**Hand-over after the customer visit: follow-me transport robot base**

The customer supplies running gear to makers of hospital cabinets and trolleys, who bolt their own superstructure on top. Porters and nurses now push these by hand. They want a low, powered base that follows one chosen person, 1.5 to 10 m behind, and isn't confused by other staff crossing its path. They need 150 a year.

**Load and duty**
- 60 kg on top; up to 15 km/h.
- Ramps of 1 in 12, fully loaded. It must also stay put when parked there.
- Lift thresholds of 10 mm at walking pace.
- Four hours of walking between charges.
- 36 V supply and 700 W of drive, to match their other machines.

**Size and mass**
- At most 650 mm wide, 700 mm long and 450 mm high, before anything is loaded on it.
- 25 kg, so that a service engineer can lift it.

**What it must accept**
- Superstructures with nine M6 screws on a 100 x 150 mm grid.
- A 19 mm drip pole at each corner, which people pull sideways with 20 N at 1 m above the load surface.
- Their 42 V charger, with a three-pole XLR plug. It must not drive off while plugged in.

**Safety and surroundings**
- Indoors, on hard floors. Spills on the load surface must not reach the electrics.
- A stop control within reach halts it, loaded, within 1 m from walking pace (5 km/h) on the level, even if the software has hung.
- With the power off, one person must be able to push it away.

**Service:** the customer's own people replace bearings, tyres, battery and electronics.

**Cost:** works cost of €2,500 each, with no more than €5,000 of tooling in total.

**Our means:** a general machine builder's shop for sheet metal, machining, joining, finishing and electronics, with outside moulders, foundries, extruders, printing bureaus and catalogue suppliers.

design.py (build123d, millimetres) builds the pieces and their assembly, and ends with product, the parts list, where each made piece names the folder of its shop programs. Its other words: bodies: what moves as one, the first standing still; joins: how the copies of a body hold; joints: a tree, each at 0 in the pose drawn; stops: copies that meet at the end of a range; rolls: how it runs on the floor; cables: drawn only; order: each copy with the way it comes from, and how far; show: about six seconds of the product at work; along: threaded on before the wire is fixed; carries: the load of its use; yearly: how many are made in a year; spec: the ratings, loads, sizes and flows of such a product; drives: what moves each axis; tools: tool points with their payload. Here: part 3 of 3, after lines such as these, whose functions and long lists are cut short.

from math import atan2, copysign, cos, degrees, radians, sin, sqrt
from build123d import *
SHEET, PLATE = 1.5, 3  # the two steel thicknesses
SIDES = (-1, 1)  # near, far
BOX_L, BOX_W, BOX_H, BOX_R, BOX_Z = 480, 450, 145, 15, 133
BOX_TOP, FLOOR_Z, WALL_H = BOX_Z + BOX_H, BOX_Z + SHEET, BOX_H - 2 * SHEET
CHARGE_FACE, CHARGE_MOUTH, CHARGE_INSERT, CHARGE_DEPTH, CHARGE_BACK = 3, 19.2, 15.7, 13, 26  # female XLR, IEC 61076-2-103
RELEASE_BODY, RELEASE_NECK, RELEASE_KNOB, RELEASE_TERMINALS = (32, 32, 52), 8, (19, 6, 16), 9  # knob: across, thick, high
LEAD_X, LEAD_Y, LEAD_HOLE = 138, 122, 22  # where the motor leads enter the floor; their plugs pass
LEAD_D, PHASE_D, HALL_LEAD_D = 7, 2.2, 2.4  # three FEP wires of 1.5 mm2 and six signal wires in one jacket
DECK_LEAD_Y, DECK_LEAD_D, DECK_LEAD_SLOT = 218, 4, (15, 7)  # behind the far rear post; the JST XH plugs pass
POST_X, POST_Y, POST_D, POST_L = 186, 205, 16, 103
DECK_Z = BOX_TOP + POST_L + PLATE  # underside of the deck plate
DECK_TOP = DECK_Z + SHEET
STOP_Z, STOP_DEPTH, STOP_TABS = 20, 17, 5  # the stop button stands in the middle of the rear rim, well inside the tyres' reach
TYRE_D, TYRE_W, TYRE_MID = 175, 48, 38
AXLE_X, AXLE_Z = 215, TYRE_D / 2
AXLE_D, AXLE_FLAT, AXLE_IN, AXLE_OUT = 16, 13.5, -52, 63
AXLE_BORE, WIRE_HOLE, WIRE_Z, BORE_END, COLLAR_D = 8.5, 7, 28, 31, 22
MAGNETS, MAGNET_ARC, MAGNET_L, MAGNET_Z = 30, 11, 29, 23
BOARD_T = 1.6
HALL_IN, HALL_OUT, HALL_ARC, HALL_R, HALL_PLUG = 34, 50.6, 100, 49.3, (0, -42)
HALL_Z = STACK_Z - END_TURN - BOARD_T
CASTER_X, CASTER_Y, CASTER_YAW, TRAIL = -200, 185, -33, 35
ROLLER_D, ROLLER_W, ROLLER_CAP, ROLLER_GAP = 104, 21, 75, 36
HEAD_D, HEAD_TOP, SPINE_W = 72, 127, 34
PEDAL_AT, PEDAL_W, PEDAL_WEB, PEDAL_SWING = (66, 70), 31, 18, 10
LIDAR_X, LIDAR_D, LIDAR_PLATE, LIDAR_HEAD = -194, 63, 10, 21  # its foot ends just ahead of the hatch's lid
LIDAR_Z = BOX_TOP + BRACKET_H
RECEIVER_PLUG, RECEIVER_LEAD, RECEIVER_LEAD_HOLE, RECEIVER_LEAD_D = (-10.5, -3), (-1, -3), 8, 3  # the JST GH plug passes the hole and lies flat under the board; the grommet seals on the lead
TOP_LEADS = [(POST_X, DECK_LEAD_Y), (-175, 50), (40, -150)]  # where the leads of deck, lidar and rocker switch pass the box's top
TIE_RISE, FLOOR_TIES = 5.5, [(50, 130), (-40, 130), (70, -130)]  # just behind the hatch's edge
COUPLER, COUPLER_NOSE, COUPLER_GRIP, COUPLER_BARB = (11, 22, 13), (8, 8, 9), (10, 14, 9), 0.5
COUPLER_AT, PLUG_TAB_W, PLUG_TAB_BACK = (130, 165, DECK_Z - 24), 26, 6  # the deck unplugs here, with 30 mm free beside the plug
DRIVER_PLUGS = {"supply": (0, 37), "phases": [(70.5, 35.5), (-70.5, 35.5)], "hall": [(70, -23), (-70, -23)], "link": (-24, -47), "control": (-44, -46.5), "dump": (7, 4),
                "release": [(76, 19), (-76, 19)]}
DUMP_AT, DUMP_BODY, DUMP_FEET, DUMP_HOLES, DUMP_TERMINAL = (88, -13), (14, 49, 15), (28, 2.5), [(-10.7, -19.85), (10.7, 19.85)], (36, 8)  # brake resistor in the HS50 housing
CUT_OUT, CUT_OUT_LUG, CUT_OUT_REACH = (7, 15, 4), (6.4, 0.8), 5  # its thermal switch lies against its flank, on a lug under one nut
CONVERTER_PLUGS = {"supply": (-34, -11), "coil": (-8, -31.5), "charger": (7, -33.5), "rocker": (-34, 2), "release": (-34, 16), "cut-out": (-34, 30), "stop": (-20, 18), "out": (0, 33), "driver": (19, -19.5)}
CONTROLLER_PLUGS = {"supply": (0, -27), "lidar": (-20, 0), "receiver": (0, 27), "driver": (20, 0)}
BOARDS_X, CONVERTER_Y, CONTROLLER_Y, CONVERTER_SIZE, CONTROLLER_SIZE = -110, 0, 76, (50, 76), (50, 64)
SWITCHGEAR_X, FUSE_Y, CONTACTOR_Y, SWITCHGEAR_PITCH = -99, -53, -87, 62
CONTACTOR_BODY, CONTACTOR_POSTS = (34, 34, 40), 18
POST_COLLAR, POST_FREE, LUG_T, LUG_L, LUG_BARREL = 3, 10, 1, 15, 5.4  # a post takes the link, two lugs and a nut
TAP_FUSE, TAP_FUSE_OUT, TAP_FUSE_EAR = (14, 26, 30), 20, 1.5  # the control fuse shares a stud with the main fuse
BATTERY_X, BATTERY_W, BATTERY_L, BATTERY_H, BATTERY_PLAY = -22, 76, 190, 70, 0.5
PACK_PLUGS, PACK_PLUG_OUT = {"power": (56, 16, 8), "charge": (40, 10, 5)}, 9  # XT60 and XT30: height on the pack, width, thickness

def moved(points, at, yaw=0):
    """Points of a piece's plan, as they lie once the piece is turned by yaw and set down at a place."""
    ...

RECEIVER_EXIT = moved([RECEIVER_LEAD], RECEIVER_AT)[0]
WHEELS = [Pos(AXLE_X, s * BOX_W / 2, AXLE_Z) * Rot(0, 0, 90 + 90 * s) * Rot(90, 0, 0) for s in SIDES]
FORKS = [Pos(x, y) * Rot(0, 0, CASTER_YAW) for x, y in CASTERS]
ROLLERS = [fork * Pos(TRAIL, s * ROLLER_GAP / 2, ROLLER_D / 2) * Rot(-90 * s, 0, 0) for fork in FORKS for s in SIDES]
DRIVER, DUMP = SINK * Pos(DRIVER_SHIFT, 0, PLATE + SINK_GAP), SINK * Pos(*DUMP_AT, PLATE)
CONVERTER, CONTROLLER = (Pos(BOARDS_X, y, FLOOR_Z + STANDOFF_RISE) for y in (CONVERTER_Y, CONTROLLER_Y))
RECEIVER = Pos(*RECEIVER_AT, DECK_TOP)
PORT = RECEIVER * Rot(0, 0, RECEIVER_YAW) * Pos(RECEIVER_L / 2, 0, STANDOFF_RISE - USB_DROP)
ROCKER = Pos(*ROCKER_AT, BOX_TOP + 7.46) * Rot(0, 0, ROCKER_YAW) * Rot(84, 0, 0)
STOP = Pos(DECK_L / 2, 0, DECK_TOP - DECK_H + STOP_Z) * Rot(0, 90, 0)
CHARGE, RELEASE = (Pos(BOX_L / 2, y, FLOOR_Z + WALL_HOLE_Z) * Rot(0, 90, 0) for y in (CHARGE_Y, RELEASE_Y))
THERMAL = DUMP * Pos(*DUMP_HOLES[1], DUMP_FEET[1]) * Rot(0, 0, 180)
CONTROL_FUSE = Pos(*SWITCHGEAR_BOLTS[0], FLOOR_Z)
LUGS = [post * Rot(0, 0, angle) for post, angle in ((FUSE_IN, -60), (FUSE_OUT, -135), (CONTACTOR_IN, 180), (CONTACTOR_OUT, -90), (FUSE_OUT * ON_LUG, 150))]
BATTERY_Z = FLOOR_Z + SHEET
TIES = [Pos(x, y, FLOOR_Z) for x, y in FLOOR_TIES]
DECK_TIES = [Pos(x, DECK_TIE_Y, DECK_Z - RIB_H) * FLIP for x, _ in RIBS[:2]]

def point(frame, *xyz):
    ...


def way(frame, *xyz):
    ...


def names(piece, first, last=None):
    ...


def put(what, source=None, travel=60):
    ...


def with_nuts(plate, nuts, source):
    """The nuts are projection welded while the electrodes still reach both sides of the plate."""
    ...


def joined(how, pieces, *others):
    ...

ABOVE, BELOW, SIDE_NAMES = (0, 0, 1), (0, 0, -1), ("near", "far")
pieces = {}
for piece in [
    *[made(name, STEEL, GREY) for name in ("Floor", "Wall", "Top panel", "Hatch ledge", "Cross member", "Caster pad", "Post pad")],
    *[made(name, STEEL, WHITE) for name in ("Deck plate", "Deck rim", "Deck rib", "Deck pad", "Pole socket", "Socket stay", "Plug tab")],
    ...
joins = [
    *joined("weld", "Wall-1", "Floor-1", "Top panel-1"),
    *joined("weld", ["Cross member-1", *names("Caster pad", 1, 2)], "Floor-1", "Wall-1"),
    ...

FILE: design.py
order = [
    put("Floor-1"),
    put([*names("Stud M4", 1, 8), *names("Stud M5", 1, 2), *names("Standoff", 1, 8)], BELOW, 20),
    *with_nuts("Cross member-1", [*names("Weld nut M8", 1, 8), *names("Weld nut M6", 1, 2)], ABOVE),
    *[step for n in (1, 2) for step in with_nuts(f"Caster pad-{n}", names("Weld nut M12", n), ABOVE)],
    put("Wall-1", ABOVE),
    {"group": "top", "steps": [put("Top panel-1"), put(names("Clinch nut M3", 1, 2), BELOW, 20), put("Hatch ledge-1", BELOW, 20), put(names("Clinch nut M3", 3, 12), BELOW, 20),
                               *[step for n in range(1, 5) for step in with_nuts(f"Post pad-{n}", names("Weld nut M8", 8 + n), BELOW)]]},
    put("@top", ABOVE),
    put(names("Floor grommet", 1, 2), BELOW, 20), put(names("Slot grommet", 1, 3), ABOVE, 20),
]

bodies, joints, stops, drives, rolling = {"chassis": []}, [], [], [], []

for n, side, s, fork in zip((1, 2), SIDE_NAMES, SIDES, FORKS):
    one = lambda *kinds: [f"{kind}-{n}" for kind in kinds]
    magnets, screws = names("Magnet", MAGNETS * (n - 1) + 1, MAGNETS * n), (6 * n - 5, 6 * n)
    sensors, dowels = names("Hall sensor", 3 * n - 2, 3 * n), names("Dowel", 2 * n - 1, 2 * n)
    out, inward = (0, s, 0), (0, -s, 0)

    wheel = f"{side} wheel"
    bodies[wheel] = [*one("Rim", "Tyre", "Rotor ring", "Outer cover", "Inner cover", "Shaft seal", "Inboard bearing outer ring", "Outboard bearing outer ring"),
                     *magnets, *names("Outer cover screw", *screws), *names("Inner cover screw", *screws)]
    joints.append({"name": wheel, "type": "hinge", "on": "chassis", "moves": wheel, "at": [AXLE_X, s * (BOX_W / 2 + TYRE_MID), AXLE_Z], "axis": [0, 1, 0]})
    drives.append({"joint": wheel, "by": one("Stator core", "Rotor ring"), "rated": 5, "peak": 15.5, "speed": 2730, "brake": False})  # 0.52 N m/A at 10 and 30 A; 15 km/h
    rolling.append([wheel, f"Tyre-{n}"])
    joins += [[*one(a, b), how] for a, b, how in [
        ("Stator carrier", "Axle", "press"), ("Stator core", "Stator carrier", "press"), ("Hall board", "Stator winding", "glue"), ("Wire bush", "Axle", "glue"),
        ("Circlip 17", "Axle", "snap"), ("Axle grommet", "Axle", "glue"),
        ("Inboard bearing outer ring", "Inner cover", "press"), ("Outboard bearing outer ring", "Outer cover", "press"), ("Shaft seal", "Inner cover", "press"),
        ("Rotor ring", "Rim", "glue"), ("Tyre", "Rim", "press")]]  # the tyre is stretched over the flange and grips by its tension
    joins += [*joined("glue", sensors, *one("Stator core")), *joined("solder", sensors, *one("Hall board")), *joined("press", dowels, *one("Axle block"))]
    order += [
        {"group": f"{side} motor", "steps": [
            put(one("Axle")), put(one("Wire bush"), BELOW, 20), put(one("Key"), ABOVE, 20), put(one("Stator carrier"), out), put(one("Stator core", "Stator winding"), out),
            put(sensors, inward, 20), put(one("Hall board"), inward, 80), put(one("Wire guard"), inward, 90), put(names("Guard screw", 2 * n - 1, 2 * n), inward, 90),
            {"group": f"{side} rotor", "steps": [
                put(one("Rim")), put([*one("Rotor ring"), *magnets], inward), put(one("Tyre"), out),
                {"group": f"{side} inner cover", "steps": [put(one("Inner cover")), put(one("Inboard bearing inner ring", "Inboard bearing outer ring"), out, 20)]},
                put(f"@{side} inner cover", inward, 20), put(names("Inner cover screw", *screws), inward, 20)]},
            put(f"@{side} rotor", inward, 120),  # on the press, with the axle on its mandrel; the inboard bearing guides the magnets over the stack
            put(one("Circlip 17"), inward, 70), put(one("Shaft seal"), inward, 70), put(one("Axle grommet"), inward, 10),
            {"group": f"{side} outer cover", "steps": [put(one("Outer cover")), put(one("Outboard bearing inner ring", "Outboard bearing outer ring"), inward, 20)]},
            put(f"@{side} outer cover", out, 20), put(names("Outer cover screw", *screws), out, 20)]},
        {"group": f"{side} block", "steps": [put(one("Axle block")), put(dowels, ABOVE, 20)]},
        put(f"@{side} block", BELOW), put(one("Block screw"), BELOW),
        put(f"@{side} motor", BELOW, 100), put(one("Saddle"), BELOW), put(names("Clamp bolt", 4 * n - 3, 4 * n), BELOW, 90),
    ]

    swivel, pedal, across = f"{side} swivel", f"{side} pedal", way(fork, 0, 1, 0)
    bodies[swivel], bodies[pedal] = one("Caster body", "Caster bearing", "Caster axle", "Caster tab"), one("Caster pedal", "Caster lock lever")
    joints.append({"name": swivel, "type": "hinge", "on": "chassis", "moves": swivel, "at": point(fork, 0, 0, HEAD_TOP - 5), "axis": [0, 0, 1]})
    joints.append({"name": pedal, "type": "hinge", "on": swivel, "moves": pedal, "at": point(fork, PEDAL_AT[0], 0, PEDAL_AT[1]), "axis": across,
                   "range": [0, PEDAL_SWING], "holds_by": one("Caster pedal", "Caster body")})
    stops += [{"joint": pedal, "at": end, "between": one("Caster lock lever", "Caster body")} for end in (0, PEDAL_SWING)]
    unit = [f"Caster stem-{n}", *bodies[swivel], *bodies[pedal]]
    for k, half in ((2 * n - 1, "a"), (2 * n, "b")):
        roller = f"{side} caster wheel {half}"
        bodies[roller] = [f"Caster wheel-{k}", f"Caster tread-{k}"]
        joints.append({"name": roller, "type": "hinge", "on": swivel, "moves": roller, "at": point(ROLLERS[k - 1], 0, 0, ROLLER_W / 2), "axis": across})
        rolling.append([roller, f"Caster tread-{k}"])
        unit += bodies[roller]
    order += [put(one("Caster shim"), BELOW, 20), put(unit, BELOW, 30)]  # screwed in with its pedal locked

bodies["lidar"] = ["Lidar head-1"]
joints.append({"name": "lidar", "type": "hinge", "on": "chassis", "moves": "lidar", "at": [LIDAR_X, 0, LIDAR_Z + LIDAR_PLATE], "axis": [0, 0, 1]})
drives.append({"joint": "lidar", "by": ["Lidar base-1", "Lidar head-1"], "rated": 0.01, "peak": 0.03, "speed": 2160, "brake": False})  # the unit's motor turns the head by a belt inside the base

order += [
    {"group": "driver", "steps": [put("Driver plate-1"), put([*names("Driver standoff", 1, 6), *names("Stud M3", 1, 2)], BELOW, 20),
                                  put(["Brake resistor-1", *names("Thermal pad", 1, 2)], ABOVE, 20), put("Thermal switch-1", ABOVE, 20), put(names("Lock nut M3", 1, 2), ABOVE, 20),
                                  put("Driver board-1", ABOVE, 20), put(names("Board screw", 1, 6), ABOVE, 20)]},
    put("Charge socket-1", (1, 0, 0)), {"put": ["Panel nut-2"], "path": [[-120, 0, 0], [0, 20, 0], [0, 0, 100]]},
    {"put": ["Release switch-1"], "path": [[-135, 0, 0], [0, -30, 0], [0, 0, 100]]}, put("Panel nut-3", (1, 0, 0), 30),
    *[{"put": [f"Tie mount-{n}"], "path": [[0, 0, 20], [0, -y / 2, 0], [0, 0, 140]]} for n, (_, y) in enumerate(FLOOR_TIES, 1)],
    {"put": ["@driver"], "path": [[0, 0, 50], [-40, 0, 0], [0, 0, 110]]},
    put("Controller board-1", ABOVE, 160),
    *[{"put": [f"{piece}-1"], "path": [[0, 0, 60], [40, 0, 0], [0, 0, 100]]} for piece in ("Converter board", "Fuse", "Contactor", "Control fuse")],
    put([*names("Board screw", 7, 14), *names("Lock nut M4", 1, 8)], ABOVE, 160),
    put(names("Ring lug", 1, 4), ABOVE, 160), put("Ring lug-5", ABOVE, 160), put(names("Terminal nut", 1, 4), ABOVE, 160),
    put("Battery tray-1", ABOVE, 160), put(["Battery-1", "Battery plug-1", "Charge plug-1"], ABOVE, 160),
    *[{"group": f"holder {n}", "steps": [put(f"Battery holder-{n}"), put(f"Battery pad-{n}", BELOW, 20)]} for n in (1, 2)],
    put("@holder 1", ABOVE, 160), put("@holder 2", ABOVE, 160), put(names("Lock nut M5", 1, 2), ABOVE, 160),
    {"group": "bracket", "steps": [put("Lidar bracket-1"), put(names("Insert", 1, 3), ABOVE, 10)]},
    put("@bracket", ABOVE), put(names("Bracket screw", 1, 2), ABOVE),
    put(["Lidar base-1", "Lidar motor-1", "Lidar head-1"], ABOVE), put(names("Lidar screw", 1, 3), ABOVE),
    {"group": "lid", "steps": [put("Hatch lid-1"), put("Lid gasket-1", BELOW, 20)]},
    {"put": ["@lid"], "path": [[0, 0, 3], [40, 0, 0], [0, 0, 60]]}, put(names("Lid screw", 1, 10), ABOVE, 30),  # it slides in under the lidar's motor
    {"group": "switch", "steps": [put("Rocker switch-1"), put("Switch boot-1", way(ROCKER, 0, 0, -1), 20)]},
    put("@switch", ABOVE), put("Seat screw-1", ABOVE), put(names("Post", 1, 3), ABOVE),
    {"group": "deck", "steps": [
        put("Deck plate-1"), put([*names("Payload nut", 1, 9), *names("Standoff", 9, 10)], BELOW, 20), put(["Plug tab-1", *names("Deck pad", 1, 4), *names("Pole socket", 1, 4)], BELOW),
        put([*names("Deck rib", 1, 3), *names("Socket stay", 1, 4)], BELOW), put("Deck rim-1", BELOW),
        put("Stop button-1", (1, 0, 0)), {"put": ["Panel nut-1"], "path": [[-23, 0, 0], [0, 0, -50]]},
        put(["Deck socket-1", "Deck plug-1"], (0, -1, 0), 30), put("Small grommet-1", ABOVE, 20),
        put(names("Tie mount", 4, 5), BELOW, 20), put("Seat plug-1", ABOVE, 20),
        {"group": "receiver", "steps": [put("Receiver board-1"), put(names("Antenna", 1, 3), ABOVE, 10)]},  # the grommet sits on its lead, which is plugged before the board is set down
        put("@receiver", ABOVE, 20), put("Receiver case-1", ABOVE, 30), put(names("Receiver screw", 1, 2), ABOVE, 20),
        put("Port plug-1", way(PORT, 1, 0, 0), 20)]},
    put("@deck", ABOVE), put(names("Deck screw", 1, 3), ABOVE, 30), put("Beacon-1", ABOVE, 30),
]


def cable(d, colour, leaves, points, arrives, body="chassis"):
    """A cable through points; between its ends it runs midway between the directions of the straight lines into and out of each point, unless a (point, direction) pair says otherwise."""
    spots = [Vector(p[0] if len(p) == 2 else p) for p in points]
    ways = [Vector(leaves), *(Vector(p[1]) if len(p) == 2 else (b - here).normalized() + (here - a).normalized() for p, a, here, b in zip(points[1:], spots, spots[1:], spots[2:])), Vector(arrives)]
    return {"d": d, "finish": f"{colour} rubber", "through": [[body, [round(v, 2) for v in p], [round(v, 3) for v in w.normalized()]] for p, w in zip(spots, ways)]}


def socket(board, place, dx=0):
    return point(board, place[0] + dx, place[1], BOARD_T + 1)


def lug(n):
    """The mouth of a ring lug's barrel."""
    return point(LUGS[n - 1], LUG_L, 0, LUG_BARREL / 2)


def from_lug(n, sign=1):
    return way(LUGS[n - 1], sign, 0, 0)


def pack_lead(kind, dx=0, dz=0):
    return (BATTERY_X + dx, -BATTERY_L / 2 - PACK_PLUG_OUT, BATTERY_Z + PACK_PLUGS[kind][0] + dz)


# Supply rails
#   36 V power, 30 A: battery + (XT60) > 40 A fuse > contactor > driver (XT60) > battery -, 4 mm2
#     The driver holds the pack's current to 30 A: both wheels give 15.5 N m up to 6 km/h, and 9.5 N m at 15 km/h
#   36 V control, 1 A: main fuse > 2.5 mm2 tail > 3 A control fuse > rocker switch > release switch > 5 V converter, stop loop and the driver's own supply;
#     it returns through the driver's control lead, so no thin wire hangs on the 40 A circuit
#   precharge, 0.09 A: stop loop > the converter's FILL switch > 470 ohm 5 W and a diode on the driver; 2 s, and 3.8 W into a dead short
#   coil, 0.13 A: stop loop > the converter's HOLD switch > contactor, and GO on the driver
#   5 V, 1.5 A: converter board > controller board > lidar (0.3 A) and receiver (0.26 A); each board makes its 3.3 V
#   12 V gate supply, 0.5 A, 5 V Hall supply and the four parking relays: on the driver board, from the control rail or the motors' bus, whichever is higher
#   42 V charge, 2 A: charge socket > XT30 plug > the pack's 5 A fuse and protection board
# Loads and inputs
#   near and far hub motor: three half bridges and three two-way shunts each on the driver, MR30 plug (15 A, 30 A peak), 1.5 mm2 through floor grommet and hollow axle
#   near and far Hall board: three latches and a thermistor, driver inputs, six wires in the same lead
#   brake resistor: the driver's chopper switches it across the bus at 46 V, 14 A, when the pack is full or cut off
#   stop loop: the stop button and the superstructure's second one, by two cores of the deck lead, and the brake resistor's thermal switch in series, read by the controller; an unplugged deck counts as a stop
#   release switch: three cores of 1.5 mm2 from each motor's parking relays, and two in the control rail
#   charge socket's inhibit contact: one core to the converter's trip; the charger's plug joins it to minus
#   lidar and its motor, beacon receiver, driver: the controller's three serial ports
# Stopping: the motors have no friction brake. Stop loop, rocker, release switch and controller each drop the coil. So does the converter's trip, on a charger's plug or on
#   less than 27 V behind the brake resistor: a blown fuse, a tripped pack (the motors give 26 V at 15 km/h) or a shorted chopper. The contactor opens and stays open.
#   The driver then brakes without its firmware, at 10 A and 5 N m a wheel, within the loaded tyres' grip: with 60 kg aboard it stops in 0.7 m from walking pace, and in 6 m from 15 km/h.
#   With the control rail off it does so on the motors' own current; below 0.5 m/s the parking relays fall and short the phases, at 12 A or less.
#   On a ramp of 1 in 12 it creeps at 0.27 m/s until a caster is locked
# Pushing: the release switch cuts the control rail and opens the relays' short, and 15 N move it. Above 2 m/s the motors wake the driver, which brakes
FORWARD, BACK, NEAR, FAR = (-1, 0, 0), (1, 0, 0), (0, -1, 0), (0, 1, 0)
DECK_SPLIT, COUPLER_BACK = (-92, 128, 168), point(Pos(*COUPLER_AT), 0, -COUPLER[1], 0)  # the deck lead parts into receiver and stop cores at both its ends
CHARGE_SPLIT, RECEIVER_SPLIT = (16, -140, 148), (*RECEIVER_EXIT, DECK_TOP + 1.8)  # the charge lead parts into pack and inhibit cores; the receiver lead's jacket ends above its grommet
NEAR_POLES, FAR_POLES, CONTROL_POLE = (point(RELEASE, x * RELEASE_TERMINALS, y * RELEASE_TERMINALS, -SHEET - RELEASE_BODY[2]) for x, y in ((1, -1), (1, 1), (-1, 0)))
cables = [
    cable(4, "red", NEAR, [pack_lead("power", -3.6), (-46, -124, 188), (-67, -104, 168), (-69, -82, 157), lug(1)], from_lug(1, -1)),
    cable(4, "red", from_lug(2), [lug(2), (-141, -77, 158), (-150, -86, 170), (-141, -88, 181), lug(3)], from_lug(3, -1)),
    cable(4, "red", from_lug(4), [lug(4), (-77, -124, 190), (-22, -134, 212), (50, -100, 208), (118, -20, 196), socket(DRIVER, DRIVER_PLUGS["supply"], 3.6)], BELOW),
    cable(4, "black", NEAR, [pack_lead("power", 3.6), (5, -124, 192), (32, -98, 192), (66, -10, 194), (114, 14, 190), socket(DRIVER, DRIVER_PLUGS["supply"], -3.6)], BELOW),
    cable(3.2, "red", from_lug(5), [lug(5), (-133, -36, 159), (-138, -22, 157), (-149, -23, 155), point(CONTROL_FUSE, -TAP_FUSE_OUT, TAP_FUSE[1] / 2, 20)], NEAR),
    cable(1.6, "red", NEAR, [point(CONTROL_FUSE, -TAP_FUSE_OUT, -TAP_FUSE[1] / 2, 20), (-150, -75, 165), (-149, -60, 178), (-146, -22, 178), socket(CONVERTER, CONVERTER_PLUGS["supply"], -2)], BELOW),
    cable(2.5, "black", ABOVE, [socket(CONVERTER, CONVERTER_PLUGS["coil"]), (-115, -35, 169), (-103, -48, 176), (SWITCHGEAR_X, CONTACTOR_Y + CONTACTOR_BODY[1] / 2, FLOOR_Z + 33)], NEAR),
    cable(4, "grey", ABOVE, [socket(CONVERTER, CONVERTER_PLUGS["driver"]), (-78, -6, 200), (-22, 36, 222), (38, 54, 198), socket(DRIVER, DRIVER_PLUGS["control"])], BELOW),
    cable(DECK_LEAD_D, "black", ABOVE, [socket(CONVERTER, CONVERTER_PLUGS["rocker"]), (-134, -2, 196), (-92, -18, 222), (-40, -32, 228), (35, -62, 228),
                                ((*TOP_LEADS[2], 262), ABOVE), ((*TOP_LEADS[2], 282), ABOVE), (24, -150, 296), (-6, -160, 290), point(ROCKER, 0, 0, -17)], way(ROCKER, 0, 0, 1)),
    cable(2.5, "grey", ABOVE, [socket(CONVERTER, CONVERTER_PLUGS["out"]), (BOARDS_X, 31, 162), (BOARDS_X, 41, 172), (BOARDS_X, 51, 162), socket(CONTROLLER, CONTROLLER_PLUGS["supply"])], BELOW),
    cable(2.5, "grey", ABOVE, [socket(CONTROLLER, CONTROLLER_PLUGS["driver"]), (-80, 74, 198), (-22, 60, 216), (36, 40, 192), socket(DRIVER, DRIVER_PLUGS["link"])], BELOW),
    cable(DECK_LEAD_D, "black", ABOVE, [socket(CONTROLLER, CONTROLLER_PLUGS["lidar"]), (-128, 66, 200), ((*TOP_LEADS[1], 262), ABOVE), ((*TOP_LEADS[1], 282), ABOVE), (-175, 28, 293), (-174, 2, 292),
                              (LIDAR_X + 20, -12, LIDAR_Z)], ABOVE),
    cable(3, "black", ABOVE, [socket(CONTROLLER, CONTROLLER_PLUGS["receiver"]), (-108, 114, 166), DECK_SPLIT], BACK),
    cable(2.5, "black", ABOVE, [socket(CONVERTER, CONVERTER_PLUGS["stop"]), (-140, 44, 172), (-136, 112, 174), DECK_SPLIT], BACK),
    cable(DECK_LEAD_D, "black", BACK, [DECK_SPLIT, *[(point(tie, 0, 0, TIE_RISE), BACK) for tie in TIES[1::-1]], (120, 180, 160), (176, 212, 210),
                                       ((POST_X, DECK_LEAD_Y, 262), ABOVE), ((POST_X, DECK_LEAD_Y, 326), ABOVE), (166, 217, 346), (138, 208, 357), point(Pos(*COUPLER_AT), 0, COUPLER_GRIP[1], 0)], NEAR),
    cable(3, "black", NEAR, [COUPLER_BACK, (112, 96, 352), *[(point(tie, 0, 0, TIE_RISE), FORWARD) for tie in DECK_TIES[::-1]], (-213, 40, 349),
                             ((*RECEIVER_EXIT, DECK_Z - 6), ABOVE), RECEIVER_SPLIT], ABOVE),
    cable(0.8, "black", ABOVE, [RECEIVER_SPLIT, (point(RECEIVER, RECEIVER_LEAD[0] - 3, RECEIVER_LEAD[1], 4.8), FORWARD), point(RECEIVER, RECEIVER_PLUG[0] + 2, RECEIVER_PLUG[1], 4.8)], FORWARD),
    cable(2.5, "black", NEAR, [COUPLER_BACK, (146, 108, 353), ((166, 84, 350), (1, -1, 0)), ((206, 44, 350), (1, -1, 0)), (213, 14, 359), point(STOP, 0, 0, -STOP_DEPTH - STOP_TABS)], BACK),
    cable(4, "black", FORWARD, [point(CHARGE, 0, 0, -CHARGE_BACK), (160, -150, 205), (112, -146, 156), (point(TIES[2], 0, 0, TIE_RISE), FORWARD), CHARGE_SPLIT], FORWARD),
    cable(3.5, "black", FORWARD, [CHARGE_SPLIT, (-16, -132, 168), pack_lead("charge")], FAR),
    cable(1.6, "blue", FORWARD, [CHARGE_SPLIT, (-50, -146, 164), (-96, -136, 196), (-104, -96, 206), (-102, -46, 196), socket(CONVERTER, CONVERTER_PLUGS["charger"])], BELOW),
    cable(5.5, "grey", ABOVE, [socket(DRIVER, DRIVER_PLUGS["release"][0]), (118, -56, 196), (136, -10, 222), (148, 62, 216), NEAR_POLES], BACK),
    cable(5.5, "grey", ABOVE, [socket(DRIVER, DRIVER_PLUGS["release"][1]), (120, 92, 186), (148, 104, 208), FAR_POLES], BACK),
    cable(3, "black", FORWARD, [CONTROL_POLE, (140, 106, 228), (92, 114, 205), (56, 118, 156), ((0, 118, 140), FORWARD), ((-110, 120, 140), FORWARD), (-152, 104, 152), (-156, 44, 180), (-147, 20, 178),
                                socket(CONVERTER, CONVERTER_PLUGS["release"])], BELOW),
    cable(2.5, "white", FORWARD, [point(THERMAL, 0, CUT_OUT_REACH + CUT_OUT[1], CUT_OUT[2] / 2), (62, -105, 143), (42, -113, 142), (27, -86, 141), (27, 0, 154), (27, 84, 141), ((0, 112, 139), FORWARD),
                                  ((-110, 114, 139), FORWARD), (-143, 102, 148), (-148, 58, 166), (-145, 36, 167), socket(CONVERTER, CONVERTER_PLUGS["cut-out"])], BELOW),
]
for s, over in zip(SIDES, (2.5, -2.5)):
    end = point(DUMP, 0, s * DUMP_TERMINAL[0], DUMP_TERMINAL[1])
    cables.append(cable(PHASE_D, "white", ABOVE, [socket(DRIVER, DRIVER_PLUGS["dump"], over), (96 + 2 * s, -16, 170 + s * 3), (84 + 18 * s, -68, 172), end], BELOW))
for s, wheel, phases, hall in zip(SIDES, WHEELS, DRIVER_PLUGS["phases"], DRIVER_PLUGS["hall"]):
    split = (LEAD_X, s * LEAD_Y, 152)  # the jacket ends here, and again inside the axle
    cables.append(cable(LEAD_D, "black", BELOW, [split, ((LEAD_X, s * LEAD_Y, 122), BELOW), (148, s * 122, 92), (176, s * 128, 75), (207, s * 144, 82),
                                                 (point(wheel, 0, 0, AXLE_IN - 2), (0, s, 0)), point(wheel, 0, 0, WIRE_Z - 7)], (0, s, 0)))
    cables.append(cable(HALL_LEAD_D, "black", ABOVE, [socket(DRIVER, hall), (84, s * 92, 178), (124, s * 116, 180), (split[0] - 1.5, split[1], split[2])], BELOW))
    cables.append(cable(HALL_LEAD_D, "black", (0, s, 0), [point(wheel, 0, -1, WIRE_Z - 7), (point(wheel, 0, -4, WIRE_Z - 1.7), BELOW), (point(wheel, 0, -12, WIRE_Z - 1.7), BELOW), point(wheel, 0, -20, 25.2), point(wheel, 0, -25.2, 21.6),
                                                          point(wheel, 0, -30, 17.4), point(wheel, 0, HALL_PLUG[1] + 3, HALL_Z - 1.8)], BELOW))
    for k, colour in zip((-1, 0, 1), ("yellow", "green", "blue")):
        x, y, z = point(DRIVER, phases[0] - 4 * s, phases[1] + 3.5 * k, BOARD_T + 2.5)
        cables.append(cable(PHASE_D, colour, (0, s, 0), [(x, y, z), ((x + 2, s * (LEAD_Y - 16), 162), ABOVE), (x + 5, s * (LEAD_Y - 8), 174), (split[0] + 1 + 1.2 * k, split[1] + 1.8 * k, split[2])], BELOW))
        end, across, rise = moved([(0, -33)], (0, 0), 20 + 45 * k)[0], 1.9 * k, 1.8 - 1.5 * abs(k)
        cables.append(cable(PHASE_D, colour, (0, s, 0), [point(wheel, across, rise + 0.5, WIRE_Z - 7), *[(point(wheel, across, y, WIRE_Z + rise), BELOW) for y in (-4, -11.5)],
                                                         point(wheel, *moved([(0, -20.5)], (0, 0), 15 + 30 * k)[0], 26.5), point(wheel, *(0.79 * v for v in end), 21.6), point(wheel, *end, 21.3)], way(wheel, *end, 0)))


def scene(seconds, **values):
    both = {f"{side} {joint}": value for joint in ("swivel", "pedal") if (value := values.pop(joint, None)) for side in SIDE_NAMES}
    return {"move": {**values, **both}, "seconds": seconds}


product = {
    "name": "Follow-me transport robot base", "yearly": 150,
    "pieces": pieces, "bodies": bodies, "joins": joins, "joints": joints, "stops": stops, "drives": drives, "cables": cables, "order": order,
    "rolls": {"along": [-1, 0, 0], "wheels": rolling},
    "tools": [{"on": "Deck plate-1", "at": [0, 0, DECK_TOP], "payload_kg": 60}],
    "carries": [{"on": ["Deck plate-1"], "newtons": 590}],
    "show": [scene(1, roll=70, lidar=360, swivel=-CASTER_YAW),
             scene(2.2, roll=900, lidar=1440),
             scene(1, roll=820, lidar=1800, swivel=180 - CASTER_YAW),
             scene(1.4, roll=300, lidar=2520),
             scene(0.6, lidar=2700, pedal=PEDAL_SWING)],
    "spec": {"size": [553, 590, 403], "grams": 25000, "volts": 36, "watts": 700, "mates": [["Payload nut-1", "M6"]]},
}
